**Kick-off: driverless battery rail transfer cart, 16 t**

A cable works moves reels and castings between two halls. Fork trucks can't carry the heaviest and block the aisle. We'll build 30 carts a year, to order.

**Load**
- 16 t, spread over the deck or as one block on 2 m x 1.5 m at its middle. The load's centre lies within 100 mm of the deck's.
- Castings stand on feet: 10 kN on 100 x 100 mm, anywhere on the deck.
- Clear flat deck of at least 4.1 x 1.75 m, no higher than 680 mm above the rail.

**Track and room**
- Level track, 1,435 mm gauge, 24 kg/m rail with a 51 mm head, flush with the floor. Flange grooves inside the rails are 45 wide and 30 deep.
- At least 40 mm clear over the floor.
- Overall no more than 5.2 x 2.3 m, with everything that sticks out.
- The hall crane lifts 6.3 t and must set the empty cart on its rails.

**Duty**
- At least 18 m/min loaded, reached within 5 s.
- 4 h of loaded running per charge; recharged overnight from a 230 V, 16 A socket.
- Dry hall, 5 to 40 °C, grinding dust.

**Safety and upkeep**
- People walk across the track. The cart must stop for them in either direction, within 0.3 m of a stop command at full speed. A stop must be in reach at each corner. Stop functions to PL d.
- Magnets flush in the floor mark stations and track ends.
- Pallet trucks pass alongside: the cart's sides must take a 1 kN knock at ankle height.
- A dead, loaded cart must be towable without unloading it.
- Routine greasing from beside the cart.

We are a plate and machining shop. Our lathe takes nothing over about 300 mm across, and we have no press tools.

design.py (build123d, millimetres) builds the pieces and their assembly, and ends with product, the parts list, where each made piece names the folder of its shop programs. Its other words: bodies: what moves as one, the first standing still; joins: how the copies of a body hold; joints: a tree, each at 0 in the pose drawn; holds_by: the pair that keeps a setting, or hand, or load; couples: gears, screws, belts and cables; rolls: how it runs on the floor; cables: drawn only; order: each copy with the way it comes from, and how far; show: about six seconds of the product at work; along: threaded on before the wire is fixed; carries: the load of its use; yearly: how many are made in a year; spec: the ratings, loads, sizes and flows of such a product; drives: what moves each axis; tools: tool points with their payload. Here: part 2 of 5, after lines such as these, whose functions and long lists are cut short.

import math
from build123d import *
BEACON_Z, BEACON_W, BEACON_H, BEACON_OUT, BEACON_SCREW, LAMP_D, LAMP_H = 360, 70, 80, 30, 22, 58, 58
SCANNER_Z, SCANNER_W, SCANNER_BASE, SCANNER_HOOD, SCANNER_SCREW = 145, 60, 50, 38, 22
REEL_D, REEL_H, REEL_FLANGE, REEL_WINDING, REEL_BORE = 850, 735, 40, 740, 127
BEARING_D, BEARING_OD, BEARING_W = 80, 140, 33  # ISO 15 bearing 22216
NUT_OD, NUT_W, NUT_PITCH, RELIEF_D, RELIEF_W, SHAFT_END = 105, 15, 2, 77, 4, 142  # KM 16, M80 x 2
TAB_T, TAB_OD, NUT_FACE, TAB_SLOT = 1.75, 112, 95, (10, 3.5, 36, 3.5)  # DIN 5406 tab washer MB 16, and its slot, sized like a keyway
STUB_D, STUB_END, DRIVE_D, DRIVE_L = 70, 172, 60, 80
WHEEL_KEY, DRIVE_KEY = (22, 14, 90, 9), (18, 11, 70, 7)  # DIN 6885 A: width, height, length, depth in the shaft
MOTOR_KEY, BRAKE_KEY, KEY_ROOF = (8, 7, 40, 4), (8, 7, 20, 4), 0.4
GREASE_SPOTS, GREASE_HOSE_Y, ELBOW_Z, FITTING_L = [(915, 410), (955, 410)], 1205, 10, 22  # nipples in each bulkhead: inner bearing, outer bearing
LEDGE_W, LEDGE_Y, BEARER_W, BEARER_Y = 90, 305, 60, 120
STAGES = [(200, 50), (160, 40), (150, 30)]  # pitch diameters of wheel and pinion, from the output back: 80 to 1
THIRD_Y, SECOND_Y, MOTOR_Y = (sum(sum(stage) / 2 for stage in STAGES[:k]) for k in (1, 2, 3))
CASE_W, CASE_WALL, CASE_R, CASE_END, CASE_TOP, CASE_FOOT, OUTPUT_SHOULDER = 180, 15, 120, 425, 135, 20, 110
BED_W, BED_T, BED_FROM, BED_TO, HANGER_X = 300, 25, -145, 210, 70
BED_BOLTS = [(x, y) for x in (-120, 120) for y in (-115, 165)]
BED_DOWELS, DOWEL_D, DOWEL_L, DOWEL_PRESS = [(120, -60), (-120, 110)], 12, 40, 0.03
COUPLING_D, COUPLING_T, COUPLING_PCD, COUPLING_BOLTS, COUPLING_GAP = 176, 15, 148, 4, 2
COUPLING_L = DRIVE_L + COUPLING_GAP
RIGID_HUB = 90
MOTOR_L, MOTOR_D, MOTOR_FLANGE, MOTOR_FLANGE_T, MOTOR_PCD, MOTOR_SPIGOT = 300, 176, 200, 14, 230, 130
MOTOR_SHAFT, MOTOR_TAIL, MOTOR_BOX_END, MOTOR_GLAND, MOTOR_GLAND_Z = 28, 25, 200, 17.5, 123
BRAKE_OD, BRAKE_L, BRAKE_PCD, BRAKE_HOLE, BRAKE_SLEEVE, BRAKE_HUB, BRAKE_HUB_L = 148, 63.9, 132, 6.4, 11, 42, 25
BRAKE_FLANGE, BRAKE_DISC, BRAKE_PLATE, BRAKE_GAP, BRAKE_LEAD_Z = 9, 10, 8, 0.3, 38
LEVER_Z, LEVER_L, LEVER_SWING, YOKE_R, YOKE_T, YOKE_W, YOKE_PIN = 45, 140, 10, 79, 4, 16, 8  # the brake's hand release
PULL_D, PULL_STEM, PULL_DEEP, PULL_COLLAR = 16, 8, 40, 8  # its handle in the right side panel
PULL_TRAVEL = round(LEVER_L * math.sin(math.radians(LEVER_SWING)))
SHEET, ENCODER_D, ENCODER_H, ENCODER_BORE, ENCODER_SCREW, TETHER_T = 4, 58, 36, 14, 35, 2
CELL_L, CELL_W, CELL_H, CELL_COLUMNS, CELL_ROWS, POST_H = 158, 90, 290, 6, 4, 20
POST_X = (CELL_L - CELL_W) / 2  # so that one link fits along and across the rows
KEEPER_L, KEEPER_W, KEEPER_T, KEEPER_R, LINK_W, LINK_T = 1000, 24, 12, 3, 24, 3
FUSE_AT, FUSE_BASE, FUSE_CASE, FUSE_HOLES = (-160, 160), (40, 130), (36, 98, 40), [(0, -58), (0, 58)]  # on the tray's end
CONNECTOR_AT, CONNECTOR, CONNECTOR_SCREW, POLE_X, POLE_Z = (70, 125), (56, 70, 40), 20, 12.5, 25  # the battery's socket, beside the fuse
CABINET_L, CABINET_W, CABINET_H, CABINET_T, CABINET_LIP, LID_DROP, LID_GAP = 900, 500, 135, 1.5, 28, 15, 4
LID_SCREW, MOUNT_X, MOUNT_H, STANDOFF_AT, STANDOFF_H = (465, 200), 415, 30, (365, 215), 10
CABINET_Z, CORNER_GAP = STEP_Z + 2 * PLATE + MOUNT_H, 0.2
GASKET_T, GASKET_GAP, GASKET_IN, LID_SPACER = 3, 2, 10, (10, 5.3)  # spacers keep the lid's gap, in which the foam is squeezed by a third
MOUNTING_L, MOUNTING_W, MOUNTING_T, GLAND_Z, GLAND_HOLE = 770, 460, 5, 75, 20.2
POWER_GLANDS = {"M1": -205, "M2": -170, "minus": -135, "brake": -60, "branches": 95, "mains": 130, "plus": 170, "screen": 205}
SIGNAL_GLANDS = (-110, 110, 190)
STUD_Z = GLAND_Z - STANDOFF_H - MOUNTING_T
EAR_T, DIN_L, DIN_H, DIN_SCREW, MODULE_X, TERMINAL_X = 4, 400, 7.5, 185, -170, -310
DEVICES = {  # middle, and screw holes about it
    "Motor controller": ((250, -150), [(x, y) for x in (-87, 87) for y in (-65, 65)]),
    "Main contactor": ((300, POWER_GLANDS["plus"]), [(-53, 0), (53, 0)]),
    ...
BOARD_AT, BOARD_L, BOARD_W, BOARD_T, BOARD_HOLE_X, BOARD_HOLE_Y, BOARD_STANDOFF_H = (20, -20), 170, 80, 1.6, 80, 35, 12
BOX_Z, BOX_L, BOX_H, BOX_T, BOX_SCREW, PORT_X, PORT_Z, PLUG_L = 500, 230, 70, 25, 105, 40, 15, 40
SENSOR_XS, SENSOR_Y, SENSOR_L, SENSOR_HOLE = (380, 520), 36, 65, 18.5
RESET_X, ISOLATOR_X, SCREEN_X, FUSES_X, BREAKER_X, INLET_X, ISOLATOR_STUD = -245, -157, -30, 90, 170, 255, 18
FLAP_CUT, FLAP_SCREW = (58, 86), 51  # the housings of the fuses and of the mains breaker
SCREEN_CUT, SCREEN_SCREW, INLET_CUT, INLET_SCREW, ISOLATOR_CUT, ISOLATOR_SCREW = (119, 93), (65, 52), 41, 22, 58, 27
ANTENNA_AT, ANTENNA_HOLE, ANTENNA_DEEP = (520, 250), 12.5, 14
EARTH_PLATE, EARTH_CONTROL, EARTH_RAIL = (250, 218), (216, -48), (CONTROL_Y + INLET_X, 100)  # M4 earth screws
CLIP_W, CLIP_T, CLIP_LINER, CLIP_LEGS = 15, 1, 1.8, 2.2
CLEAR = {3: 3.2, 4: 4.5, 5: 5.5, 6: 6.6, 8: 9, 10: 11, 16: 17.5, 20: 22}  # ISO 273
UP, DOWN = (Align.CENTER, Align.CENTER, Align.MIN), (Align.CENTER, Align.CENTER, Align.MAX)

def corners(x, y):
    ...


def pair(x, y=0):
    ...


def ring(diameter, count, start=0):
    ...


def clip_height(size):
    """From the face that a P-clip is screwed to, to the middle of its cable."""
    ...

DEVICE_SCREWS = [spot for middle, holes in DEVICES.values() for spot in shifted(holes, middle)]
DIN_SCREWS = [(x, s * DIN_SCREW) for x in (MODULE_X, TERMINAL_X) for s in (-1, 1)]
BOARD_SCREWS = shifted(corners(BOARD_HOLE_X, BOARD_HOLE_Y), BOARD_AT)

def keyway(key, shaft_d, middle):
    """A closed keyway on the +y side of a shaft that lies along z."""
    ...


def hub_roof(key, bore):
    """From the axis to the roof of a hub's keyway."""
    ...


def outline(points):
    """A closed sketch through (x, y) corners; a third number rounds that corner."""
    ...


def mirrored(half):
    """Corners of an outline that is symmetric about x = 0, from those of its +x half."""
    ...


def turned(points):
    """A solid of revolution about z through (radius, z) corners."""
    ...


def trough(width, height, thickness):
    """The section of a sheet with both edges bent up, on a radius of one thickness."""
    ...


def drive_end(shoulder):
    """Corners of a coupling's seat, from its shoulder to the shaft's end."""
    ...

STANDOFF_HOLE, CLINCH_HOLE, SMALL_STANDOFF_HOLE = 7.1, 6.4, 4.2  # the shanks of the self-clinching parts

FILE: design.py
def make_cabinet():
    """Closed all round: its 1.3 m2 of skin shed the charger's 100 W at 15 K. The corners' weld beads are not drawn"""
    x, t, h = CABINET_L / 2, CABINET_T, CABINET_H
    hat = [(x, 0, 2 * t), (x, h - t, t), (x + CABINET_LIP, h - t), (x + CABINET_LIP, h), (x - t, h, 2 * t), (x - t, t, t)]
    with BuildPart() as box:
        extrude(Plane.XZ * outline(mirrored(hat)), amount=CABINET_W / 2 - 2 * t, both=True)
        extrude(Plane.YZ * trough(CABINET_W, h, t), amount=x - 2 * t, both=True)
        with Locations([(0, s * (CABINET_W - t) / 2, 3 * t) for s in (-1, 1)]):
            Box(CABINET_L - 2 * (t + CORNER_GAP), t, h - 3 * t, align=UP)  # the walls meet at the corners
        with Locations([(s * (x - t / 2), 0, 3 * t) for s in (-1, 1)]):
            Box(t, CABINET_W - 2 * (t + CORNER_GAP), h - 6 * t, align=UP)
        with Locations(corners(MOUNT_X, BEARER_Y)):
            Cylinder(CLEAR[8] / 2, t, align=UP, mode=Mode.SUBTRACT)
        with Locations(corners(*STANDOFF_AT)):
            Cylinder(STANDOFF_HOLE / 2, t, align=UP, mode=Mode.SUBTRACT)
        with Locations([(*spot, h) for spot in corners(*LID_SCREW)]):
            Cylinder(CLINCH_HOLE / 2, t, align=DOWN, mode=Mode.SUBTRACT)
        for side, glands in ((1, POWER_GLANDS.values()), (-1, SIGNAL_GLANDS)):
            with Locations([(side * x, y, GLAND_Z) for y in glands]):
                Cylinder(GLAND_HOLE / 2, 4 * t, rotation=(0, 90, 0), mode=Mode.SUBTRACT)
    return box.part


LID_L, LID_W = CABINET_L + 2 * CABINET_LIP, CABINET_W + 2 * (LID_GAP + CABINET_T)


def make_cabinet_lid():
    with BuildPart() as lid:
        extrude(Plane.YZ * trough(LID_W, LID_DROP, CABINET_T), amount=LID_L / 2, both=True)
        with Locations(corners(*LID_SCREW)):
            Cylinder(CLEAR[5] / 2, CABINET_T, align=UP, mode=Mode.SUBTRACT)
    return lid.part


def make_lid_gasket():
    with BuildPart() as gasket:
        with BuildSketch():
            RectangleRounded(LID_L, CABINET_W + LID_GAP, 2)
            RectangleRounded(CABINET_L - 2 * GASKET_IN, CABINET_W - 2 * GASKET_IN, 5, mode=Mode.SUBTRACT)
            with Locations(corners(*LID_SCREW)):
                Circle(LID_SPACER[0] / 2 + 0.5, mode=Mode.SUBTRACT)
        extrude(amount=GASKET_T)
    return gasket.part


def make_mounting_plate():
    with BuildPart() as plate:
        with BuildSketch():
            RectangleRounded(MOUNTING_L, MOUNTING_W, 6)
            with Locations(corners(*STANDOFF_AT)):
                Circle(CLEAR[5] / 2, mode=Mode.SUBTRACT)
            with Locations(DEVICE_SCREWS + DIN_SCREWS):
                Circle(2.5, mode=Mode.SUBTRACT)
            with Locations(BOARD_SCREWS):
                Circle(SMALL_STANDOFF_HOLE / 2, mode=Mode.SUBTRACT)
            with Locations(EARTH_PLATE):
                Circle(2, mode=Mode.SUBTRACT)
        extrude(amount=MOUNTING_T)
    return plate.part


def make_output_board():
    with BuildPart() as board:
        with BuildSketch():
            Rectangle(BOARD_L, BOARD_W)
            with Locations(corners(BOARD_HOLE_X, BOARD_HOLE_Y)):
                Circle(CLEAR[3] / 2, mode=Mode.SUBTRACT)
        extrude(amount=BOARD_T)
    return board.part


# ---------------------------------------------------------------- bought: fasteners
HEXAGON = {8: (13, 5.3), 10: (16, 6.4), 16: (24, 10), 20: (30, 12.5)}  # ISO 4017: across flats, head height
SOCKET = {3: (5.5, 2.5), 4: (7, 3), 5: (8.5, 4), 6: (10, 5), 10: (16, 6)}  # ISO 4762: head diameter, key
WASHER = {6: (6.4, 12, 1.6), 8: (8.4, 16, 1.6), 16: (17, 30, 3), 20: (21, 37, 3)}  # ISO 7089


def hexagon(flats, height, bore=0):
    with BuildPart() as body:
        with BuildSketch():
            RegularPolygon(flats / 2, 6, major_radius=False)
            if bore:
                Circle(bore / 2, mode=Mode.SUBTRACT)
        extrude(amount=height)
    return body.part


def sleeve(outside, bore, height):
    with BuildPart() as body:
        Cylinder(outside / 2, height, align=UP)
        Cylinder(bore / 2, height, align=UP, mode=Mode.SUBTRACT)
    return body.part


def hex_bolt(d, length):
    head = hexagon(*HEXAGON[d])
    with BuildPart() as bolt:
        add(head)
        Cylinder(d / 2, length, align=DOWN)
        chamfer(bolt.edges().group_by(Axis.Z)[0], 0.6)
    return bolt.part


def cap_screw(d, length):
    with BuildPart() as screw:
        Cylinder(SOCKET[d][0] / 2, d, align=UP)
        Cylinder(d / 2, length, align=DOWN)
        with BuildSketch(Plane.XY.offset(d)):
            RegularPolygon(SOCKET[d][1] / 2, 6, major_radius=False)
        extrude(amount=-0.55 * d, mode=Mode.SUBTRACT)
    return screw.part


def flush_screw(d, length):
    head = 1.12 * d
    with BuildPart() as screw:
        Cone(d / 2, head, head - d / 2, align=DOWN)
        Cylinder(d / 2, length, align=DOWN)
        with BuildSketch():
            RegularPolygon(d / 3, 6, major_radius=False)
        extrude(amount=-0.44 * d, mode=Mode.SUBTRACT)
    return screw.part


def set_screw(d, length):
    with BuildPart() as screw:
        Cylinder(d / 2, length, align=DOWN)
        chamfer(screw.edges().group_by(Axis.Z)[0], 0.12 * d)
        with BuildSketch():
            RegularPolygon(d / 4, 6, major_radius=False)
        extrude(amount=-0.6 * d, mode=Mode.SUBTRACT)
    return screw.part


def washer(d):
    bore, outside, thickness = WASHER[d]
    return sleeve(outside, bore, thickness)


def parallel_key(key):
    width, height, length, _ = key
    with BuildPart() as body:
        with BuildSketch():
            SlotOverall(length, width)
        extrude(amount=height)
        chamfer(body.edges().group_by(Axis.Z)[0] + body.edges().group_by(Axis.Z)[-1], 0.4)
    return body.part


def make_dowel():
    return turned([(0, 0), (DOWEL_D / 2 - 1.2, 0), (DOWEL_D / 2, 1.2), (DOWEL_D / 2, DOWEL_L - 1.2), (DOWEL_D / 2 - 1.2, DOWEL_L), (0, DOWEL_L)])


def make_coupling_nut():
    body, collar = hexagon(16, 8.4, 10), turned([(5, 8.4), (7.5, 8.4), (7.5, 10.3), (6.4, 11.4), (5, 11.4)])
    with BuildPart() as nut:
        add([body, collar])
    return nut.part


EARTH_WASHER = (8, 4.3, 0.5)  # DIN 6798 A M4, whose teeth bite through the paint
LID_WASHER = (10, 5.3, 0.6)  # the same in M5: they earth the lid


def make_clinch_nut():
    return turned([(2.5, -0.9), (CLINCH_HOLE / 2, -0.9), (CLINCH_HOLE / 2, 0), (4.35, 0), (4.35, 2), (2.5, 2)])


# ---------------------------------------------------------------- bought: bearings and seals
RACE_R = 63.5  # the outer ring's spherical raceway


def make_bearing_inner():
    # its two rows of barrel rollers are one solid with it
    with BuildPart() as inner:
        with Locations((0, 0, BEARING_W / 2)):
            with Locations((0, 0, -7.75), (0, 0, 7.75)):
                Cylinder(RACE_R, 12.5)
            Sphere(RACE_R - 0.03, mode=Mode.INTERSECT)
        Cylinder(47.5, BEARING_W, align=UP)
        Cylinder(BEARING_D / 2, BEARING_W, align=UP, mode=Mode.SUBTRACT)
        fillet(inner.edges().filter_by(GeomType.CIRCLE).group_by(SortBy.RADIUS)[0], 2)
    return inner.part


def make_bearing_outer():
    with BuildPart() as outer:
        Cylinder(BEARING_OD / 2, BEARING_W, align=UP)
        fillet(outer.edges().filter_by(GeomType.CIRCLE), 2)
        with Locations((0, 0, BEARING_W / 2)):
            Sphere(RACE_R, mode=Mode.SUBTRACT)
    return outer.part


def make_lock_nut():
    blank = turned([(BEARING_D / 2, 0), (NUT_FACE / 2, 0), (NUT_OD / 2, 3), (NUT_OD / 2, NUT_W), (BEARING_D / 2, NUT_W)])
    with BuildPart() as nut:
        add(blank)
        with PolarLocations(NUT_OD / 2, 4):
            Box(7, 8, NUT_W, align=UP, mode=Mode.SUBTRACT)
    return nut.part


def make_tab_washer():
    """Its inner tab lies in the shaft's slot; an outer one is driven into a slot of the tightened nut, from the housing's mouth."""
    with BuildPart() as washer:
        with BuildSketch():
            Circle(NUT_FACE / 2)
            with PolarLocations(TAB_OD / 2, 19, 90):
                Rectangle(10, 7, align=(Align.MAX, Align.CENTER))
            with Locations((0, NUT_OD / 2 - 1)):
                Rectangle(8, 10, align=(Align.CENTER, Align.MIN), mode=Mode.SUBTRACT)
            Circle(BEARING_D / 2 + 0.1, mode=Mode.SUBTRACT)
            with Locations((0, BEARING_D / 2 - TAB_SLOT[3] + 0.2)):
                Rectangle(TAB_SLOT[0] - 0.2, 5, align=(Align.CENTER, Align.MIN))
        extrude(amount=TAB_T)
        with Locations((0, NUT_OD / 2 - 1)):
            Box(7, TAB_T, 8, align=(Align.CENTER, Align.MAX, Align.MIN))
    return washer.part


def grease_fitting(body_d, height):
    """M10 x 1, tapered, with its hexagon on z = 0."""
    flats = hexagon(12, 4)
    with BuildPart() as fitting:
        add(flats)
        Cylinder(5, 6, align=DOWN)
        Cylinder(body_d / 2, height, align=UP)
    return fitting.part


def make_grease_union():
    body = grease_fitting(11, FITTING_L)
    with BuildPart() as union:
        add(body)
        Cylinder(2, 2 * FITTING_L, mode=Mode.SUBTRACT)
    return union.part


def make_grease_elbow():
    """The hose leaves along +x."""
    body = grease_fitting(12, ELBOW_Z + 6)
    with BuildPart() as elbow:
        add(body)
        with Locations((0, 0, ELBOW_Z)):
            Cylinder(5.5, FITTING_L, rotation=(0, 90, 0), align=UP)
            Cylinder(2, FITTING_L, rotation=(0, 90, 0), align=UP, mode=Mode.SUBTRACT)
        with Locations((0, 0, ELBOW_Z + 2.5)):
            Cylinder(2.5, FITTING_L, align=DOWN, mode=Mode.SUBTRACT)
    return elbow.part


def shaft_seal(shaft, outside, width):
    """DIN 3760 type A; the air side lies on z = 0."""
    r, h = shaft / 2, (outside - shaft) / 2
    case = [(0.93, 0), (1, 0.1), (1, 0.9), (0.93, 1), (0.76, 1), (0.72, 0.95), (0.72, 0.28)]
    lip = [(0.3, 0.28), (0.25, 0.42), (0.3, 0.56), (0.41, 0.66), (0.36, 0.88), (0.3, 0.95), (0.23, 0.95), (0, 0.72), (0.205, 0.28), (0.22, 0)]
    return turned([(r + a * h, b * width) for a, b in case] + [(r + a * width, b * width) for a, b in lip])


# ---------------------------------------------------------------- bought: drive
def coupling_half(body):
    """The flange's face lies on z = 0; body gives the corners from the flange's back to the hub's end."""
    r = DRIVE_D / 2
    blank = turned([(44, 0), (COUPLING_D / 2, 0), (COUPLING_D / 2, COUPLING_T), *body, (r + 1, COUPLING_L), (r, COUPLING_L - 1), (r, COUPLING_GAP),
                    (44, COUPLING_GAP)])
    with BuildPart() as half:
        add(blank)
        Box(DRIVE_KEY[0], hub_roof(DRIVE_KEY, DRIVE_D), COUPLING_L, align=(Align.CENTER, Align.MIN, Align.MIN), mode=Mode.SUBTRACT)
        with Locations(ring(COUPLING_PCD, COUPLING_BOLTS, 45)):
            Cylinder(5.1, COUPLING_T, align=UP, mode=Mode.SUBTRACT)
    return half.part


def make_coupling_half():
    # the crowned hub rocks in the toothed sleeve; here they are one solid
    return coupling_half([(59, COUPLING_T), (59, 52), (55, 56), (44, 56), (44, COUPLING_L)])


def make_rigid_half():
    """A floating shaft has one at each end, so that it hangs between two hinges only."""
    return coupling_half([(RIGID_HUB / 2, COUPLING_T, 5), (RIGID_HUB / 2, COUPLING_L)])


CASE_IN, JOURNAL_END = CASE_W / 2 - CASE_WALL, CASE_W / 2 - 5
MOTOR_BOLTS = ring(MOTOR_PCD, 4, 45)


def make_reducer_case():
    side, top = CASE_W / 2, CASE_TOP - CASE_FOOT
    with BuildPart() as case:
        extrude(outline([(-CASE_R, -CASE_R, 100), (CASE_END, -CASE_R, 25), (CASE_END, top, 15), (-CASE_R, top)]), amount=side, both=True)
        with BuildSketch(Plane.XZ.offset(-CASE_TOP)):
            with Locations(((BED_FROM + BED_TO) / 2, 0)):
                RectangleRounded(BED_TO - BED_FROM - 10, BED_W - 10, 15)  # the foot
            with Locations([(y, x) for x, y in BED_BOLTS]):
                Circle(CLEAR[16] / 2, mode=Mode.SUBTRACT)
            with Locations([(y, x) for x, y in BED_DOWELS]):
                Circle(DOWEL_D / 2 + 0.02, mode=Mode.SUBTRACT)
        extrude(amount=CASE_FOOT)
        Cylinder(75, CASE_W + 20)  # bearing covers
        with Locations((THIRD_Y, 0)):
            Cylinder(42, CASE_W + 16)
        with Locations((SECOND_Y, 0)):
            Cylinder(36, side + 8, align=DOWN)
        with Locations((CASE_END, -80), (CASE_END, 60)):
            Cylinder(13, 16, rotation=(0, 90, 0))  # drain and filler plugs
        extrude(outline([(10 - CASE_R, 10 - CASE_R, 100), (CASE_END - 12, 10 - CASE_R, 20), (CASE_END - 12, top - 8, 10), (10 - CASE_R, top - 8, 40)]),
                amount=CASE_IN, both=True, mode=Mode.SUBTRACT)
        Cylinder(STUB_D / 2 + 0.04, 2 * OUTPUT_SHOULDER, mode=Mode.SUBTRACT)
        for y, journal in ((THIRD_Y, 40), (SECOND_Y, 30), (MOTOR_Y, 25)):
            with Locations((y, 0)):
                Cylinder(journal / 2 + 0.04, 2 * JOURNAL_END + 0.4, mode=Mode.SUBTRACT)
        with Locations((MOTOR_Y, 0, side)):
            Cylinder(24.04, CASE_WALL, align=DOWN, mode=Mode.SUBTRACT)
            Cylinder(MOTOR_SPIGOT / 2 + 0.02, 4, align=DOWN, mode=Mode.SUBTRACT)
            with Locations(MOTOR_BOLTS):
                Cylinder(12, 27, align=DOWN)
                Cylinder(5, 22, align=DOWN, mode=Mode.SUBTRACT)
    return case.part


def gear_shaft(journal, *gears):
    """A shaft with its gears: (pitch diameter, from, to)."""
    # the reducer's helical teeth and its bearings are left out
    with BuildPart() as shaft:
        Cylinder(journal / 2, 2 * JOURNAL_END)
        for diameter, low, high in gears:
            with Locations((0, 0, low)):
                Cylinder(diameter / 2 - 0.1, high - low, align=UP)
    return shaft.part


def make_reducer_output():
    half, wheel = [(42, CASE_IN - 0.2), (STUB_D / 2, CASE_IN - 0.2), *drive_end(OUTPUT_SHOULDER)], gear_shaft(STUB_D, (STAGES[0][0], 10, 70))
    end = OUTPUT_SHOULDER + DRIVE_L
    blank = turned([(0, -end), *[(r, -z) for r, z in reversed(half)], (42, -65), (STUB_D / 2, -65), (STUB_D / 2, 65), (42, 65), *half, (0, end)])
    slots = [keyway(DRIVE_KEY, DRIVE_D, side * (end - DRIVE_L / 2)) for side in (-1, 1)]
    with BuildPart() as shaft:
        add([blank, wheel])
        add(slots, mode=Mode.SUBTRACT)
    return shaft.part


def make_reducer_third_shaft():
    return gear_shaft(40, (STAGES[0][1], 8, 72), (STAGES[1][0], -35, 5))


def make_reducer_second_shaft():
    return gear_shaft(30, (STAGES[1][1], -37, 7), (STAGES[2][0], -70, -40))


def make_reducer_input():
    pinion = gear_shaft(25, (STAGES[2][1], -72, -38), (48.2, 30, JOURNAL_END))
    with BuildPart() as shaft:
        add(pinion)
        with Locations((0, 0, JOURNAL_END)):
            Cylinder(MOTOR_SHAFT / 2, 48, align=DOWN, mode=Mode.SUBTRACT)
            Box(MOTOR_KEY[0], hub_roof(MOTOR_KEY, MOTOR_SHAFT), 48, align=(Align.CENTER, Align.MIN, Align.MAX), mode=Mode.SUBTRACT)
    return shaft.part


BRAKE_SCREWS = ring(BRAKE_PCD, 3, 90)
TAIL_SCREWS = [(-x, -y) for x, y in BRAKE_SCREWS]  # the brake is turned so that its lead points to the axle, and its lever away from it
MOTOR_KEY_AT, BRAKE_KEY_AT = -27, MOTOR_L + BRAKE_FLANGE + BRAKE_HUB_L / 2


def make_motor_stator():
    with BuildPart() as stator:
        with BuildSketch():
            RectangleRounded(MOTOR_FLANGE, MOTOR_FLANGE, 15)
            with Locations(MOTOR_BOLTS):
                Circle(CLEAR[10] / 2, mode=Mode.SUBTRACT)
        extrude(amount=MOTOR_FLANGE_T)
        Cylinder(MOTOR_SPIGOT / 2, 3.5, align=DOWN)
        Cylinder(MOTOR_D / 2, MOTOR_L, align=UP)
        with Locations((0, 0, 130)), PolarLocations(MOTOR_D / 2, 16, 11.25):
            Box(18, 5, 190)  # cooling fins
        with Locations((0, 0, 260)):
            Cylinder(MOTOR_D / 2 + 3, 44)  # band over the brushes
        with Locations((0, 115, MOTOR_BOX_END)):
            Box(90, 70, 90, align=DOWN)  # terminal box
        with Locations([(x, y, MOTOR_BOX_END) for x, y in pair(MOTOR_GLAND, MOTOR_GLAND_Z)]):
            Cylinder(12, 20, align=UP)
        with Locations((0, 0, MOTOR_L / 2)):
            Cylinder(65, MOTOR_L - 50, mode=Mode.SUBTRACT)
            Cylinder(17.54, MOTOR_L + 10, mode=Mode.SUBTRACT)
        with Locations([(x, y, MOTOR_L) for x, y in TAIL_SCREWS]):
            Cylinder(3, 18, align=DOWN, mode=Mode.SUBTRACT)
    return stator.part


def make_motor_rotor():
    """Shaft, armature and commutator."""
    tail, end = MOTOR_L + BRAKE_FLANGE, MOTOR_L + BRAKE_L + SHEET + ENCODER_H + 10
    blank = turned([(0, -50), (MOTOR_SHAFT / 2 - 1, -50), (MOTOR_SHAFT / 2, -49), (MOTOR_SHAFT / 2, JOURNAL_END - CASE_W / 2),
                    (17.5, JOURNAL_END - CASE_W / 2), (17.5, 25.2), (22, 25.2), (22, 40), (52, 40, 10), (52, 60), (64, 60), (64, 200),
                    (52, 200), (52, 220, 10), (35, 220), (35, 265), (22, 265), (22, MOTOR_L - 25.2), (17.5, MOTOR_L - 25.2), (17.5, tail),
                    (MOTOR_TAIL / 2, tail),
                    (MOTOR_TAIL / 2, tail + BRAKE_HUB_L + 3), (ENCODER_BORE / 2, tail + BRAKE_HUB_L + 3), (ENCODER_BORE / 2, end), (0, end)])
    slots = [keyway(MOTOR_KEY, MOTOR_SHAFT, MOTOR_KEY_AT), Rot(0, 0, 180) * keyway(BRAKE_KEY, MOTOR_TAIL, BRAKE_KEY_AT),
             Pos(0, 0, tail + BRAKE_HUB_L) * sleeve(MOTOR_TAIL + 1, CIRCLIP_GROOVE, CIRCLIP_T + 0.1)]  # DIN 471 groove
    with BuildPart() as rotor:
        add(blank)
        add(slots, mode=Mode.SUBTRACT)
    return rotor.part


def make_brake_body():
    low = BRAKE_FLANGE + BRAKE_DISC + BRAKE_PLATE + BRAKE_GAP
    with BuildPart() as body:
        with Locations((0, 0, low)):
            Cylinder(BRAKE_OD / 2, BRAKE_L - low, align=UP)  # coil and springs
        chamfer(body.edges().group_by(Axis.Z)[-1], 1.5)
        with Locations((0, 0, BRAKE_L)):
            Cylinder(0.36 * BRAKE_PCD, 1.6, mode=Mode.SUBTRACT)
        Cylinder(BRAKE_OD / 2, BRAKE_FLANGE, align=UP)
        with Locations(BRAKE_SCREWS):
            Cylinder(BRAKE_SLEEVE / 2, low + 1, align=UP)
            Cylinder(BRAKE_HOLE / 2, BRAKE_L, align=UP, mode=Mode.SUBTRACT)
        Cylinder(BRAKE_HUB / 2 + 0.5, BRAKE_L, align=UP, mode=Mode.SUBTRACT)
        with Locations((BRAKE_OD / 2, 0, BRAKE_LEAD_Z)):
            Cylinder(6, 12, rotation=(0, 90, 0))  # where the lead comes out
        with Locations((0, -BRAKE_OD / 2, LEVER_Z), (0, BRAKE_OD / 2, LEVER_Z)):
            Cylinder(YOKE_PIN / 2 + 0.04, 8, rotation=(90, 0, 0), mode=Mode.SUBTRACT)  # the hand release's pivots
    return body.part


def make_brake_lever():
    """Yoke and lever of the hand release, which draws the pressure plate back against its springs."""
    # the two tie bolts from the yoke to the pressure plate are left out
    with BuildPart() as lever:
        with BuildSketch():
            Circle(YOKE_R + YOKE_T)
            Circle(YOKE_R, mode=Mode.SUBTRACT)
            with Locations((YOKE_W / 2, 0)):
                Rectangle(YOKE_R + YOKE_T, 2 * (YOKE_R + YOKE_T), align=(Align.MIN, Align.CENTER), mode=Mode.SUBTRACT)
        extrude(amount=YOKE_W / 2, both=True)
        with Locations([(0, s * (BRAKE_OD / 2 + 2.2), 0) for s in (-1, 1)]):
            Cylinder(YOKE_PIN / 2, 12, rotation=(90, 0, 0))
        with Locations((-YOKE_R - 1, 0)):
            Cylinder(5, LEVER_L - YOKE_R + 7, rotation=(0, -90, 0), align=UP)
        with Locations((-LEVER_L, 0)):
            Cylinder(1.75, 10, mode=Mode.SUBTRACT)  # for the pull wire
    return lever.part


def make_release_bush():
    return turned([(PULL_STEM / 2 + 0.05, -PULL_DEEP), (PULL_D / 2 - 1, -PULL_DEEP), (PULL_D / 2, 1 - PULL_DEEP), (PULL_D / 2, 0), (13, 0),
                   (13, PULL_COLLAR, 2), (PULL_STEM / 2 + 0.05, PULL_COLLAR)])


def make_release_handle():
    """Pulled out and given a quarter turn, it keeps the brake open."""
    with BuildPart() as handle:
        with Locations((0, 0, PULL_COLLAR)):
            Cylinder(PULL_STEM / 2, PULL_DEEP + PULL_COLLAR + PULL_TRAVEL, align=DOWN)
            Cylinder(7, 26, align=UP)
        with BuildSketch(Plane.XZ):
            with Locations((0, PULL_COLLAR + 27)):
                SlotOverall(80, 14)
        extrude(amount=8, both=True)
    return handle.part


def make_brake_plate():
    with BuildPart() as plate:
        with BuildSketch(Plane.XY.offset(BRAKE_FLANGE + BRAKE_DISC)):
            Circle(BRAKE_OD / 2 - 0.5)
            Circle(BRAKE_HUB / 2 + 0.5, mode=Mode.SUBTRACT)
            with Locations(BRAKE_SCREWS):
                Circle(BRAKE_SLEEVE / 2 + 0.2, mode=Mode.SUBTRACT)
        extrude(amount=BRAKE_PLATE)
    return plate.part


def make_brake_disc():
    with BuildPart() as disc:
        with Locations((0, 0, BRAKE_FLANGE + BRAKE_DISC / 2)):
            Cylinder((BRAKE_PCD - BRAKE_SLEEVE) / 2 - 1, BRAKE_DISC - BRAKE_GAP)  # the linings run free while the coil pulls
        with Locations((0, 0, BRAKE_FLANGE)):
            Cylinder(BRAKE_HUB / 2, BRAKE_HUB_L, align=UP)
            Cylinder(MOTOR_TAIL / 2, BRAKE_HUB_L, align=UP, mode=Mode.SUBTRACT)
            Box(BRAKE_KEY[0], hub_roof(BRAKE_KEY, MOTOR_TAIL), BRAKE_HUB_L, align=(Align.CENTER, Align.MIN, Align.MIN), mode=Mode.SUBTRACT)
    return disc.part


def make_encoder_body():
    with BuildPart() as body:
        with BuildSketch():
            SlotCenterToCenter(2 * ENCODER_SCREW, 14)  # spring tether
            with Locations(pair(ENCODER_SCREW)):
                Circle(CLEAR[4] / 2, mode=Mode.SUBTRACT)
        extrude(amount=TETHER_T)
        Cylinder(ENCODER_D / 2, ENCODER_H, align=UP)
        with Locations((0, -ENCODER_D / 2, ENCODER_H / 2)):
            Cylinder(7, 24, rotation=(90, 0, 0))  # M12 socket
        Cylinder(12.04, ENCODER_H, align=UP, mode=Mode.SUBTRACT)
    return body.part


HUB_SCREW_Z = ENCODER_H + 4.2


def make_encoder_hub():
    blank = turned([(ENCODER_BORE / 2, 0), (12, 0), (12, ENCODER_H + 0.2), (15, ENCODER_H + 0.2), (15, ENCODER_H + 8.2), (ENCODER_BORE / 2, ENCODER_H + 8.2)])
    with BuildPart() as hub:
        add(blank)
        with Locations((0, 0, HUB_SCREW_Z)):
            Cylinder(2, 15, rotation=(90, 0, 0), align=UP, mode=Mode.SUBTRACT)  # for the set screw
    return hub.part


# ---------------------------------------------------------------- bought: battery and cabinet devices
def make_cell():
    with BuildPart() as cell:
        with BuildSketch():
            RectangleRounded(CELL_L - 1, CELL_W - 1, 5)
        extrude(amount=CELL_H)
        with Locations((0, 0, CELL_H)):
            Cylinder(11, 12, align=UP)  # valve
            with Locations(pair(POST_X)):
                Cylinder(11, POST_H, align=UP)
                with Locations((0, 0, POST_H)):
                    Cylinder(4, 17, align=DOWN, mode=Mode.SUBTRACT)
    return cell.part


LUG_L, LUG_BARREL = 42, 12


def make_cable_lug():
    with BuildPart() as lug:
        with BuildSketch():
            with Locations((5, 0)):
                SlotOverall(30, 20)
            Circle(4.2, mode=Mode.SUBTRACT)
        extrude(amount=LINK_T)
        with BuildSketch(Plane.YZ.offset(LUG_L)):
            with Locations((0, LUG_BARREL / 2 + 0.5)):
                Circle(LUG_BARREL / 2)
        extrude(amount=-28)
    return lug.part


def make_mount_foot():
    return turned([(0, -23), (3, -23), (4, -22), (4, 0), (19.7, 0), (19.7, 2), (0, 2)])


def make_mount_rubber():
    return turned([(0, 2), (20, 2), (20, MOUNT_H - 2), (6.25, MOUNT_H - 2), (6.25, MOUNT_H - 9), (0, MOUNT_H - 9)])


def make_mount_top():
    return turned([(0, MOUNT_H - 9), (6.25, MOUNT_H - 9), (6.25, MOUNT_H - 2), (19.7, MOUNT_H - 2), (19.7, MOUNT_H), (4, MOUNT_H), (4, MOUNT_H - 8),
                   (0, MOUNT_H - 8)])


STUD_D, STUD_TOP = 16, STUD_Z + 8
CONTROLLER_STUDS = [(60, y - DEVICES["Motor controller"][0][1]) for y in (POWER_GLANDS["M1"], POWER_GLANDS["M2"], POWER_GLANDS["minus"], -100)]  # and B+
CONTACTOR_STUDS, BRANCH_CASE, CHARGER_CASE = pair(30), (36, 40, 40), (236, 128, 80)


def device(holes, base, case, studs=(), fins=0):
    """A unit on a base with screw holes: base (length, width), case (length, width, height), power studs on top."""
    length, width, height = case
    with BuildPart() as unit:
        with BuildSketch():
            RectangleRounded(*base, 4)
            with Locations(holes):
                Circle(CLEAR[5] / 2, mode=Mode.SUBTRACT)
        extrude(amount=EAR_T)
        with BuildSketch():
            RectangleRounded(length, width, 3)
        extrude(amount=height)
        if fins:
            with Locations((0, 0, height)), GridLocations(0, width / (fins + 1), 1, fins):
                Box(length - 70, 5, 8, align=DOWN, mode=Mode.SUBTRACT)
        if studs:
            with Locations(list(studs)):
                Cylinder(STUD_D / 2, STUD_TOP, align=UP)
    return unit.part


def make_motor_controller():
    return device(DEVICES["Motor controller"][1], (190, 150), (156, 146, 50), CONTROLLER_STUDS)


def make_main_fuse():
    return device(FUSE_HOLES, FUSE_BASE, FUSE_CASE)


def make_battery_socket():
    length, width, height = CONNECTOR
    with BuildPart() as socket:
        Box(*CONNECTOR, align=UP)
        fillet(socket.edges().filter_by(Axis.Y), 3)
        with Locations((0, width / 2, POLE_Z)):
            Box(length - 10, 22, 20, align=(Align.CENTER, Align.MAX, Align.CENTER), mode=Mode.SUBTRACT)
        with Locations(pair(CONNECTOR_SCREW)):
            Cylinder(CLEAR[5] / 2, EAR_T, align=UP, mode=Mode.SUBTRACT)
            with Locations((0, 0, EAR_T)):
                Cylinder(5, height, align=UP, mode=Mode.SUBTRACT)
    return socket.part


def make_battery_plug():
    """It goes into the socket from above; y = 0 is the socket's mouth."""
    length, width, height = CONNECTOR
    with BuildPart() as plug:
        with Locations((0, 0, POLE_Z)):
            Box(length, width / 2, 2 * (height - POLE_Z), align=(Align.CENTER, Align.MIN, Align.CENTER))
            fillet(plug.edges().filter_by(Axis.Y), 3)
            Box(length - 10, 20, 20, align=(Align.CENTER, Align.MAX, Align.CENTER))
    return plug.part


def make_branch_terminals():
    return device(DEVICES["Branch terminals"][1], (40, 70), BRANCH_CASE)


def make_main_contactor():
    return device(DEVICES["Main contactor"][1], (120, 56), (88, 54, 50), CONTACTOR_STUDS)


def make_charger():
    return device(DEVICES["Charger"][1], (272, 130), CHARGER_CASE, fins=9)


def make_converter():
    return device(DEVICES["Converter"][1], (190, 98), (158, 96, 38), fins=7)


def make_din_rail():
    """EN 60715 top-hat rail, 35 x 7.5, along y."""
    with BuildPart() as rail:
        extrude(Plane.XZ * outline(mirrored([(13.5, 0), (13.5, DIN_H - 1), (17.5, DIN_H - 1), (17.5, DIN_H), (12.5, DIN_H), (12.5, 1)])), amount=DIN_L / 2,
                both=True)
        with Locations((0, -DIN_SCREW), (0, DIN_SCREW)):
            Cylinder(CLEAR[5] / 2, 1, align=UP, mode=Mode.SUBTRACT)
    return rail.part


MODULE_L, MODULE_STEP, MODULE_H, TERMINAL_L, TERMINAL_H = 100, 55, 82, 68, 72


def din_module(width, length=MODULE_L, step=MODULE_STEP, height=MODULE_H):
    """A module that clips on the top-hat rail, with a terminal step on each side."""
    clip = [(17.5, DIN_H), (17.5, DIN_H - 1), (16.9, DIN_H - 1), (17.9, DIN_H - 3.5), (length / 2, DIN_H - 3.5)]
    with BuildPart() as module:
        extrude(Plane.XZ * outline(mirrored(clip + [(length / 2, step), (length / 2 - 16, step), (length / 2 - 16, height)])), amount=width / 2, both=True)
    return module.part


def make_plc():
    return din_module(110)


def make_safety_controller():
    return din_module(90)


def make_circuit_protector():
    return din_module(36)


def make_radio_receiver():
    return din_module(70)


def make_network_switch():
    return din_module(30)


def make_terminal_row():
    block = din_module(300, TERMINAL_L, TERMINAL_H, TERMINAL_H + 6)
    with BuildPart() as row:
        add(block)
        with Locations((0, 0, TERMINAL_H + 6)), GridLocations(0, 20, 1, 14):
            Box(TERMINAL_L - 32, 1, 5, align=DOWN, mode=Mode.SUBTRACT)
    return row.part


# ---------------------------------------------------------------- bought: devices at the ends
BEZEL_T, SCREEN_DEEP, INLET_DEEP, ISOLATOR_DEEP, FLAP_DEEP = 4, 32, 40, 60, 55


def bezel(length, width, holes):
    with BuildPart() as front:
        with BuildSketch():
            RectangleRounded(length, width, 5)
            with Locations(holes):
                Circle(CLEAR[4] / 2, mode=Mode.SUBTRACT)
        extrude(amount=BEZEL_T)
    return front.part


def make_touch_screen():
    front = bezel(142, 116, corners(*SCREEN_SCREW))
    with BuildPart() as screen:
        add(front)
        with Locations((0, 0, BEZEL_T)):
            Box(100, 60, 1, align=DOWN, mode=Mode.SUBTRACT)
        Box(SCREEN_CUT[0] - 3, SCREEN_CUT[1] - 3, SCREEN_DEEP, align=DOWN)
    return screen.part


def make_charge_inlet():
    front, body = bezel(56, 56, corners(INLET_SCREW, INLET_SCREW)[::3]), turned([(0, -INLET_DEEP), (INLET_CUT / 2 - 0.5, -INLET_DEEP),
            (INLET_CUT / 2 - 0.5, 1), (23, 1), (23, 24, 4), (0, 24)])
    with BuildPart() as inlet:
        add([front, body])
    return inlet.part

def make_isolator():
    front = bezel(68, 68, corners(ISOLATOR_SCREW, ISOLATOR_SCREW)[::3])
    with BuildPart() as switch:
        add(front)
        Cylinder(25, 14, align=UP)
        Box(12, 48, 32, align=UP)  # grip
        Cylinder(ISOLATOR_CUT / 2 - 0.5, ISOLATOR_DEEP - 20, align=DOWN)
        with Locations(pair(ISOLATOR_STUD)):
            Cylinder(STUD_D / 2, ISOLATOR_DEEP, align=DOWN)
    return switch.part


def flap_housing():
    """Modules in a flush housing, behind a flap that opens by hand."""
    front = bezel(70, 116, [(0, -FLAP_SCREW), (0, FLAP_SCREW)])
    with BuildPart() as housing:
        add(front)
        with BuildSketch():
            RectangleRounded(FLAP_CUT[0] + 6, FLAP_CUT[1] + 2, 4)  # the flap is one solid with it
        extrude(amount=20)
        with Locations((0, FLAP_CUT[1] / 2 - 2, 18)):
            Cylinder(3.5, 40, rotation=(0, 90, 0))  # its hinge
        Box(FLAP_CUT[0] - 3, FLAP_CUT[1] - 3, FLAP_DEEP, align=DOWN)
    return housing.part


def make_antenna():
    return turned([(0, -ANTENNA_DEEP), (6, -ANTENNA_DEEP), (6, 0), (24, 0), (22, 16, 8), (0, 16)])


def make_beacon_sounder():
    """Its back lies on z = 0, y is up."""
    with BuildPart() as base:
        with BuildSketch(Plane.XZ):
            Rectangle(BEACON_W, BEACON_OUT, align=(Align.CENTER, Align.MIN))
            with Locations((0, BEACON_OUT)):
                Circle(BEACON_W / 2)
            Rectangle(BEACON_W, BEACON_W, align=(Align.CENTER, Align.MAX), mode=Mode.SUBTRACT)
        extrude(amount=BEACON_H / 2, both=True)
        fillet(base.faces().sort_by(Axis.Y)[-1].edges().filter_by(lambda edge: edge.center().Z > 1), 8)
        with Locations((0, 0, BEACON_OUT + BEACON_W / 2)), GridLocations(0, 8, 1, 5):
            Box(24, 3, 5, align=DOWN, mode=Mode.SUBTRACT)  # sound slots
        with Locations(pair(BEACON_SCREW)):
            Cylinder(CLEAR[4] / 2, 5, align=UP, mode=Mode.SUBTRACT)
            with Locations((0, 0, 5)):
                Cylinder(4.5, BEACON_W, align=UP, mode=Mode.SUBTRACT)
    return base.part


def make_beacon_lamp():
    return turned([(0, 0), (LAMP_D / 2, 0), (LAMP_D / 2 - 3, LAMP_H, 18), (0, LAMP_H)])


def make_scanner_base():
    """Its back lies on z = 0, y is up."""
    with BuildPart() as base:
        Box(SCANNER_W, SCANNER_BASE, SCANNER_W, align=(Align.CENTER, Align.MIN, Align.MIN))
        fillet(base.edges().filter_by(Axis.Y).group_by(Axis.Z)[-1], 12)
        with Locations((0, SCANNER_BASE / 2)):
            Cylinder(7.5, 20, align=DOWN)  # M12 plug
            with Locations(pair(SCANNER_SCREW)):
                Cylinder(2, 10, align=UP, mode=Mode.SUBTRACT)
    return base.part


def make_scanner_hood():
    r = SCANNER_W / 2
    return turned([(0, 0), (r - 5, 0), (r - 1, SCANNER_HOOD - 8), (r, SCANNER_HOOD - 8), (r, SCANNER_HOOD, 3), (0, SCANNER_HOOD)])


def make_proximity_sensor():
    return turned([(0, 0), (8.3, 0), (9, 0.7), (9, SENSOR_L - 12), (6, SENSOR_L - 12), (6, SENSOR_L), (0, SENSOR_L)])


TRUNK_PORT = (2, 1)
PORTS = [(column, row) for row in (-1, 1) for column in range(-2, 3) if (column, row) != TRUNK_PORT]


def make_distribution_box():
    with BuildPart() as box:
        with BuildSketch():
            RectangleRounded(BOX_L, BOX_H, 8)
            with Locations(pair(BOX_SCREW)):
                Circle(CLEAR[5] / 2, mode=Mode.SUBTRACT)
        extrude(amount=BOX_T)
        with Locations([(column * PORT_X, row * PORT_Z, BOX_T) for column, row in PORTS]):
            Cylinder(6, 11, align=DOWN, mode=Mode.SUBTRACT)  # IEC 61076-2-101 M12 sockets
        with Locations((TRUNK_PORT[0] * PORT_X, TRUNK_PORT[1] * PORT_Z, BOX_T)):
            Cone(11, 8, PLUG_L, align=UP)  # moulded grip of the trunk cable
    return box.part


def make_sensor_plug():
    return turned([(0, -9), (6, -9), (6, 0), (7.5, 0), (7.5, 26), (6, PLUG_L), (0, PLUG_L)])


def clip_band(size):
    """A P-clip's steel band, closed: the cable runs along y, the screw is at +x."""
    middle, reach, bend, upper = clip_height(size), size[1], 2, CLIP_LEGS - CLIP_T / 2
    loop, end = middle - CLIP_T / 2, reach + CLIP_W / 2
    fall = math.asin((middle - upper - bend) / (loop + bend))
    knee = (loop + bend) * math.cos(fall)
    with BuildPart() as band:
        with BuildLine(Plane.XZ) as path:
            Line((end, CLIP_T / 2), (0, CLIP_T / 2))
            CenterArc((0, middle), loop, -90, -270 - math.degrees(fall))
            CenterArc((knee, upper + bend), bend, 180 - math.degrees(fall), 90 + math.degrees(fall))
            Line((knee, upper), (end, upper))
        with BuildSketch(Plane((end, 0, CLIP_T / 2), x_dir=(0, 1, 0), z_dir=(-1, 0, 0))):
            Rectangle(CLIP_W, CLIP_T)
        sweep(path=path.line)
        with Locations((reach, 0)):
            Cylinder(3.2, 10, mode=Mode.SUBTRACT)
        fillet(band.edges().filter_by(Axis.Z).group_by(Axis.X)[-1], 0.4 * CLIP_W)
    return band.part


def clip_liner(size):
    with BuildPart() as liner:
        with BuildSketch(Plane.YZ) as channel:
            with Locations((0, (CLIP_T + CLIP_LINER - 0.8) / 2)):
                Rectangle(CLIP_W + 2.4, CLIP_T + CLIP_LINER + 0.8)
            with Locations((0, CLIP_T / 2)):
                Rectangle(CLIP_W + 0.1, CLIP_T + 0.1, mode=Mode.SUBTRACT)
            with Locations((0, -0.5)):
                Rectangle(CLIP_W - 4, 1.2, mode=Mode.SUBTRACT)
        extrude(amount=size[2])
        revolve(channel.sketch, axis=Axis((0, 0, clip_height(size)), (0, 1, 0)), revolution_arc=size[3])
        split(bisect_by=Plane.XY)
    return liner.part


def make_reel():
    r, w, t, h = REEL_D / 2, REEL_WINDING / 2, REEL_FLANGE, REEL_H
    return turned([(REEL_BORE / 2, 0), (r, 0, 15), (r, t, 15), (w, t, 10), (w, h - t, 10), (r, h - t, 15), (r, h, 15), (REEL_BORE / 2, h)])


# ---------------------------------------------------------------- bought: units to their data sheets
GREASE_NIPPLE_D = 10  # thread, major diameter
GREASE_NIPPLE_DEEP = 5.5  # length of the thread
GREASE_NIPPLE_AF = 11  # hexagon, across flats
GREASE_NIPPLE_BODY = 3  # height of the hexagon
GREASE_NIPPLE_ANGLE = 0  # the head's lean from the thread's axis
GREASE_NIPPLE_Z = 3  # height at which the head's axis leaves the thread's
GREASE_NIPPLE_OUT = 0  # along the head's axis to its foot
GREASE_NIPPLE_HEAD = 6.5  # diameter of the head's bead, which the coupler grips


def make_grease_nipple_nipple():
    lean = math.radians(GREASE_NIPPLE_ANGLE)
    along = (math.sin(lean), 0, math.cos(lean))
    with BuildPart() as nipple:
        Cylinder(GREASE_NIPPLE_D / 2, GREASE_NIPPLE_DEEP, align=(Align.CENTER, Align.CENTER, Align.MAX))
        chamfer(nipple.edges().group_by(Axis.Z)[0], 0.6)
        with BuildSketch():
            RegularPolygon(GREASE_NIPPLE_AF / 2, 6, major_radius=False, rotation=30)  # a flat faces +x
        extrude(amount=GREASE_NIPPLE_BODY)
        with BuildSketch(Plane(origin=(0, 0, GREASE_NIPPLE_Z), x_dir=(along[2], 0, -along[0]), z_dir=(0, -1, 0))):  # half the head
            f = GREASE_NIPPLE_OUT
            Polygon((0, 0), (3, 0), (3, f), (2.45, f + 1.4), (2.45, f + 2.8), (GREASE_NIPPLE_HEAD / 2, f + 3.8), (GREASE_NIPPLE_HEAD / 2, f + 4.9),
                    (1.6, f + 7.5), (0, f + 7.5), align=None)
        revolve(axis=Axis((0, 0, GREASE_NIPPLE_Z), along))
        with Locations(Plane(origin=(0, 0, GREASE_NIPPLE_Z), x_dir=(along[2], 0, -along[0]), z_dir=along).offset(GREASE_NIPPLE_OUT + 7.5)):
            Cylinder(1, 1, mode=Mode.SUBTRACT)
            with Locations((0, 0, -0.9)):
                Sphere(0.9)  # the ball that closes it
        with Locations((0, 0, -GREASE_NIPPLE_DEEP)):
            Cylinder(1.25, GREASE_NIPPLE_DEEP + GREASE_NIPPLE_Z, align=(Align.CENTER, Align.CENTER, Align.MIN), mode=Mode.SUBTRACT)
    return nipple.part


CABLE_GLAND_D = 20  # entry thread, major diameter
CABLE_GLAND_TL = 9  # length of the entry thread, from the hexagon
CABLE_GLAND_RING = 1  # sealing ring under the hexagon, squeezed
CABLE_GLAND_S = 25  # spanner size of body and dome nut
CABLE_GLAND_H = 27  # height above the panel, tightened
CABLE_GLAND_HEX = 6.5  # top of the body's hexagon above the panel
CABLE_GLAND_NECK = 21.2  # neck inside the dome nut
CABLE_GLAND_SEAL = 17.2  # outside of the seal
CABLE_GLAND_CMAX = 13  # thickest cable
CABLE_GLAND_NS = 26  # spanner size of the locknut
CABLE_GLAND_NT = 6  # thickness of the locknut
CABLE_GLAND_PANEL = 2  # panel between sealing ring and locknut, as drawn


def cable_gland_helper(s, z, h):
    with BuildPart() as hexagon:
        with Locations((0, 0, z)):
            Cylinder(0.578 * s, h, align=(Align.CENTER, Align.CENTER, Align.MIN))
        chamfer(hexagon.faces().sort_by(Axis.Z)[-1].edges(), 0.05 * s)
        with BuildSketch(Plane.XY.offset(z)):
            RegularPolygon(s / 2, 6, major_radius=False)
        extrude(amount=h, mode=Mode.INTERSECT)
    return hexagon.part


def make_cable_gland_body():
    r, top, end = CABLE_GLAND_D / 2, 0.66 * CABLE_GLAND_H, CABLE_GLAND_RING - CABLE_GLAND_TL
    with BuildPart() as body:
        add(cable_gland_helper(CABLE_GLAND_S, CABLE_GLAND_RING, CABLE_GLAND_HEX - CABLE_GLAND_RING))
        with BuildSketch(Plane.XZ):  # entry thread below, neck for the dome nut above
            Polygon((0, end), (r - 0.7, end), (r, end + 0.7), (r, CABLE_GLAND_RING + 0.5), (CABLE_GLAND_NECK / 2, CABLE_GLAND_RING + 0.5),
                    (CABLE_GLAND_NECK / 2, top), (0, top), align=None)
        revolve(axis=Axis.Z)
        with BuildSketch(Plane.XZ):  # cable bore, and the pocket of the seal
            Polygon((0, -CABLE_GLAND_TL - 1), (CABLE_GLAND_CMAX / 2 + 0.4, -CABLE_GLAND_TL - 1), (CABLE_GLAND_CMAX / 2 + 0.4, CABLE_GLAND_HEX),
                    (CABLE_GLAND_SEAL / 2, CABLE_GLAND_HEX), (CABLE_GLAND_SEAL / 2, top + 1), (0, top + 1), align=None)
        revolve(axis=Axis.Z, mode=Mode.SUBTRACT)
    return body.part


def make_cable_gland_seal():
    with BuildPart() as seal:
        with BuildSketch(Plane.XZ):
            Polygon((CABLE_GLAND_CMAX / 2, CABLE_GLAND_HEX), (CABLE_GLAND_SEAL / 2 - 0.05, CABLE_GLAND_HEX),
                    (CABLE_GLAND_SEAL / 2 - 0.05, 0.7 * CABLE_GLAND_H), (CABLE_GLAND_CMAX / 2 + 0.6, 0.93 * CABLE_GLAND_H),
                    (CABLE_GLAND_CMAX / 2, 0.93 * CABLE_GLAND_H), align=None)
        revolve(axis=Axis.Z)
        with BuildSketch():  # the sealing ring under the hexagon
            Circle(CABLE_GLAND_S / 2)
            Circle(CABLE_GLAND_D / 2 + 0.1, mode=Mode.SUBTRACT)
        extrude(amount=CABLE_GLAND_RING)
    return seal.part


def make_cable_gland_dome_nut():
    low, mouth = CABLE_GLAND_HEX + 1, CABLE_GLAND_CMAX / 2 + 0.7
    with BuildPart() as nut:
        add(cable_gland_helper(CABLE_GLAND_S, low, 0.64 * CABLE_GLAND_H - low))
        with BuildSketch(Plane.XZ):  # the rounded dome
            with BuildLine():
                Polyline((0, low), (0.48 * CABLE_GLAND_S, low), (0.48 * CABLE_GLAND_S, 0.7 * CABLE_GLAND_H))
                RadiusArc((0.48 * CABLE_GLAND_S, 0.7 * CABLE_GLAND_H), (mouth + 0.5, CABLE_GLAND_H), -0.42 * CABLE_GLAND_S)
                Polyline((mouth + 0.5, CABLE_GLAND_H), (0, CABLE_GLAND_H), (0, low))
            make_face()
        revolve(axis=Axis.Z)
        with BuildSketch(Plane.XZ):  # thread, then the cone that squeezes the seal
            Polygon((0, low - 1), (CABLE_GLAND_NECK / 2 + 0.05, low - 1), (CABLE_GLAND_NECK / 2 + 0.05, 0.67 * CABLE_GLAND_H),
                    (CABLE_GLAND_SEAL / 2, 0.7 * CABLE_GLAND_H + 0.1), (mouth, 0.93 * CABLE_GLAND_H), (mouth, CABLE_GLAND_H + 1), (0, CABLE_GLAND_H + 1),
                    align=None)
        revolve(axis=Axis.Z, mode=Mode.SUBTRACT)
    return nut.part


def make_cable_gland_locknut():
    with BuildPart() as nut:
        add(cable_gland_helper(CABLE_GLAND_NS, CABLE_GLAND_PANEL, CABLE_GLAND_NT), rotation=(180, 0, 0))
        Cylinder(CABLE_GLAND_D / 2 + 0.05, 4 * CABLE_GLAND_H, mode=Mode.SUBTRACT)
    return nut.part


STOP_D = 22  # threaded body in the hole
STOP_COLLAR = 29.5  # collar diameter
STOP_COLLAR_H = 11  # collar height
STOP_HEAD = 40  # mushroom head diameter
STOP_HEAD_H = 19  # head height
STOP_RISE = 39  # head's top above the panel, without a key
STOP_TRAVEL = 5  # travel to the latch
STOP_KEY_D = 0  # lock barrel in the head, 0 for twist release
STOP_PANEL = 2  # panel thickness that it is drawn for
STOP_MAX_PANEL = 5  # thickest panel
STOP_NUT = 29  # fixing ring diameter
STOP_NUT_H = 6  # fixing ring height
STOP_DEEP = 47  # depth behind the panel's front, without solder tabs
STOP_BLOCK_W = 10  # width of one contact block
STOP_BLOCK_L = 38  # length of the contact blocks
STOP_BLOCKS = 2  # contact blocks side by side
STOP_SCREW = 5.5  # head of a terminal screw, turned from behind (0: solder tabs)
STOP_TERM_W = 0  # solder tab's width (0: screw terminals)
STOP_TERM_T = 0  # solder tab's thickness
STOP_TERM_L = 0  # solder tab's length


def make_stop_body():
    with BuildPart() as body:
        Cylinder(STOP_COLLAR / 2, STOP_COLLAR_H, align=(Align.CENTER, Align.CENTER, Align.MIN))
        fillet(body.edges().group_by(Axis.Z)[-1], 1.2)
        Cylinder(STOP_D / 2, STOP_MAX_PANEL + STOP_NUT_H + 2, rotation=(180, 0, 0), align=(Align.CENTER, Align.CENTER, Align.MIN))
        with Locations((0, 0, STOP_COLLAR_H)):
            Cylinder(0.41 * STOP_D + 0.15, 2 * STOP_TRAVEL + 2, mode=Mode.SUBTRACT)  # the head's stem slides here
    return body.part


def make_stop_head():
    with BuildPart() as head:
        with Locations((0, 0, STOP_RISE - STOP_HEAD_H / 2)):
            Cylinder(STOP_HEAD / 2, STOP_HEAD_H)
        fillet(head.edges().group_by(Axis.Z)[-1], 0.5 * STOP_HEAD_H)
        fillet(head.edges().group_by(Axis.Z)[0], 1.5)
        with Locations((0, 0, STOP_COLLAR_H - 0.8)):
            Cylinder(0.41 * STOP_D, STOP_RISE - STOP_COLLAR_H - 2, align=(Align.CENTER, Align.CENTER, Align.MIN))
        if STOP_KEY_D:
            with Locations((0, 0, STOP_RISE - 1)):
                Cylinder(STOP_KEY_D / 2, 5, align=(Align.CENTER, Align.CENTER, Align.MIN))
            with Locations((0, 0, STOP_RISE + 4)):
                Box(2, 0.55 * STOP_KEY_D, 6, mode=Mode.SUBTRACT)  # keyway
        else:
            with BuildSketch(Plane.XY.offset(STOP_RISE)):  # arrows that show the way to turn
                for a in (0, 120, 240):
                    SlotArc(CenterArc((0, 0), 0.19 * STOP_HEAD, a, 60), 0.035 * STOP_HEAD)
                    with Locations(Location((0.19 * STOP_HEAD * math.cos(math.radians(a)), 0.19 * STOP_HEAD * math.sin(math.radians(a)), 0), (0, 0, a + 30))):
                        RegularPolygon(0.07 * STOP_HEAD, 3)
            extrude(amount=-0.7, mode=Mode.SUBTRACT)
    return head.part


def make_stop_nut():
    with BuildPart() as nut:
        with Locations((0, 0, -STOP_PANEL - STOP_NUT_H / 2)):
            Cylinder(STOP_NUT / 2, STOP_NUT_H)
            with PolarLocations(STOP_NUT / 2, 12):
                Cylinder(0.05 * STOP_NUT, STOP_NUT_H, mode=Mode.SUBTRACT)
            Cylinder(STOP_D / 2, STOP_NUT_H, mode=Mode.SUBTRACT)
    return nut.part


def make_stop_contacts():
    top = -STOP_MAX_PANEL - STOP_NUT_H - 2
    with BuildPart() as contacts:
        with Locations((0, 0, top - 3)):
            Box(STOP_COLLAR, STOP_COLLAR, 6)  # coupling on the body's end
        fillet(contacts.edges().filter_by(Axis.Z), 2)
        with Locations((0, 0, (top - 6 - STOP_DEEP) / 2)):
            with GridLocations(STOP_BLOCK_W, 0, STOP_BLOCKS, 1):
                Box(STOP_BLOCK_W - 0.3, STOP_BLOCK_L, STOP_DEEP + top - 6)
        if STOP_SCREW:
            with GridLocations(STOP_BLOCK_W, STOP_BLOCK_L, STOP_BLOCKS, 2):
                with Locations((0, 0, 8 - STOP_DEEP)):
                    Box(4.5, 12, 4.5, mode=Mode.SUBTRACT)  # the wire goes in at the block's end
            with GridLocations(STOP_BLOCK_W, STOP_BLOCK_L - 10, STOP_BLOCKS, 2):
                with Locations((0, 0, -STOP_DEEP)):
                    Cylinder(STOP_SCREW / 2 + 0.5, 6, mode=Mode.SUBTRACT)
                with Locations((0, 0, 2.2 - STOP_DEEP)):
                    Cylinder(STOP_SCREW / 2, 2.4)  # terminal screw, sunk
                with Locations((0, 0, 1 - STOP_DEEP)):
                    Box(STOP_SCREW, 1, 1.6, mode=Mode.SUBTRACT)
        else:
            with Locations((0, 0, -STOP_DEEP - STOP_TERM_L / 2)):
                with GridLocations(STOP_BLOCK_W, STOP_BLOCK_L - 1.6 * STOP_TERM_W, STOP_BLOCKS, 2):
                    Box(STOP_TERM_W, STOP_TERM_T, STOP_TERM_L)
    return contacts.part


RESET_BEZEL = 29.5  # bezel diameter
RESET_BEZEL_H = 11  # bezel height
RESET_THREAD = 22  # barrel thread, major diameter
RESET_BUTTON = 22.5  # button diameter
RESET_RAISE = 0  # button's top above the bezel
RESET_TRAVEL = 4  # button travel
RESET_PANEL = 2  # panel thickness for which the nut is drawn
RESET_BLOCKS = [-10]  # x of each contact block's middle
RESET_BLOCK_L = 40  # contact block length, along y
RESET_DEPTH = 52  # depth behind the panel's front


def make_reset_barrel():
    with BuildPart() as barrel:
        with Locations((0, 0, RESET_BEZEL_H / 2)):
            Cylinder(RESET_BEZEL / 2, RESET_BEZEL_H)
        chamfer(barrel.edges().sort_by(Axis.Z)[-1], 2.2)
        with Locations((0, 0, -9)):
            Cylinder(RESET_THREAD / 2, 18)
        with Locations((0, 0, 1)):
            Cylinder(RESET_BUTTON / 2 + 0.15, 20, align=(Align.CENTER, Align.CENTER, Align.MIN), mode=Mode.SUBTRACT)
        with Locations((0, RESET_THREAD / 2, -0.8)):
            Box(3, 2.4, 1.6)  # key for the notch in the panel
    return barrel.part


def make_reset_button():
    with BuildPart() as button:
        with Locations((0, 0, 1.2 + RESET_TRAVEL)):
            Cylinder(RESET_BUTTON / 2, RESET_BEZEL_H + RESET_RAISE - 1.2 - RESET_TRAVEL, align=(Align.CENTER, Align.CENTER, Align.MIN))
        fillet(button.edges().sort_by(Axis.Z)[-1], 0.8)
    return button.part


def make_reset_nut():
    with BuildPart() as nut:
        with BuildSketch(Plane.XY.offset(-RESET_PANEL)):
            Circle(14)
            with PolarLocations(14, 12):
                Circle(1, mode=Mode.SUBTRACT)  # grips for the ring spanner
            Circle(RESET_THREAD / 2 + 0.05, mode=Mode.SUBTRACT)
        extrude(amount=-5)
    return nut.part


def make_reset_blocks():
    with BuildPart() as blocks:
        with BuildSketch(Plane.XY.offset(-14)):
            RectangleRounded(30, RESET_BLOCK_L, 2)  # collar that clips on the barrel
        extrude(amount=-10)
        with Locations((0, 0, -14)):
            Cylinder(RESET_THREAD / 2 + 0.05, 8, mode=Mode.SUBTRACT)
        with Locations(*[(x, 0, -12 - RESET_DEPTH / 2) for x in RESET_BLOCKS]):
            Box(9.6, RESET_BLOCK_L - 2, RESET_DEPTH - 24)
        with Locations(*[(x, s * (RESET_BLOCK_L / 2 - 6), -RESET_DEPTH) for x in RESET_BLOCKS for s in (-1, 1)]):
            Cylinder(3.3, 8, mode=Mode.SUBTRACT)  # terminal screws
        with Locations(*[(x, s * (RESET_BLOCK_L / 2 - 6), -RESET_DEPTH + 3) for x in RESET_BLOCKS for s in (-1, 1)]):
            Cylinder(2.8, 2.4)
            Box(6, 0.8, 1.2, align=(Align.CENTER, Align.CENTER, Align.MAX), mode=Mode.SUBTRACT)
    return blocks.part


CIRCLIP_T = 1.2  # ring thickness
CIRCLIP_LUG = 4.4  # height of the lugs, across the ring
CIRCLIP_B = 3  # ring's width opposite the gap
CIRCLIP_HOLE = 2  # plier holes
CIRCLIP_WIDE = 4  # width of a lug, along the ring
CIRCLIP_GROOVE = 23.9  # groove diameter
CIRCLIP_GAP = 4.2  # gap between the lugs, fitted


def make_circlip_ring():
    inner = CIRCLIP_GROOVE / 2  # it sits on the groove's floor
    across = CIRCLIP_GAP / 2 + CIRCLIP_WIDE / 2  # from the middle to a plier hole
    with BuildPart() as ring:
        with BuildSketch() as flat:
            with Locations((0, 0.2 * CIRCLIP_B)):
                Circle(inner + 0.8 * CIRCLIP_B)  # off centre: the ring thins towards its lugs
            with Locations((-across, -0.6 * inner), (across, -0.6 * inner)):
                Rectangle(CIRCLIP_WIDE, inner + CIRCLIP_LUG, align=(Align.CENTER, Align.MAX))
            Circle(inner + CIRCLIP_LUG, mode=Mode.INTERSECT)
            Circle(inner, mode=Mode.SUBTRACT)
            Rectangle(CIRCLIP_GAP, inner + 2 * CIRCLIP_LUG, align=(Align.CENTER, Align.MAX), mode=Mode.SUBTRACT)
            fillet(flat.vertices(), 0.15 * CIRCLIP_B)
            down = math.sqrt((inner + CIRCLIP_LUG - CIRCLIP_HOLE) ** 2 - across**2)
            with Locations((-across, -down), (across, -down)):
                Circle(CIRCLIP_HOLE / 2, mode=Mode.SUBTRACT)  # for the pliers
        extrude(amount=CIRCLIP_T)
    return ring.part


PILLAR_D = 12  # outer diameter
PILLAR_BORE = 6.4  # plain bore, or the thread's major diameter
PILLAR_L = 20  # length
PILLAR_EDGE = 0.2  # edge break outside
PILLAR_LEAD = 0.15  # chamfer of the bore
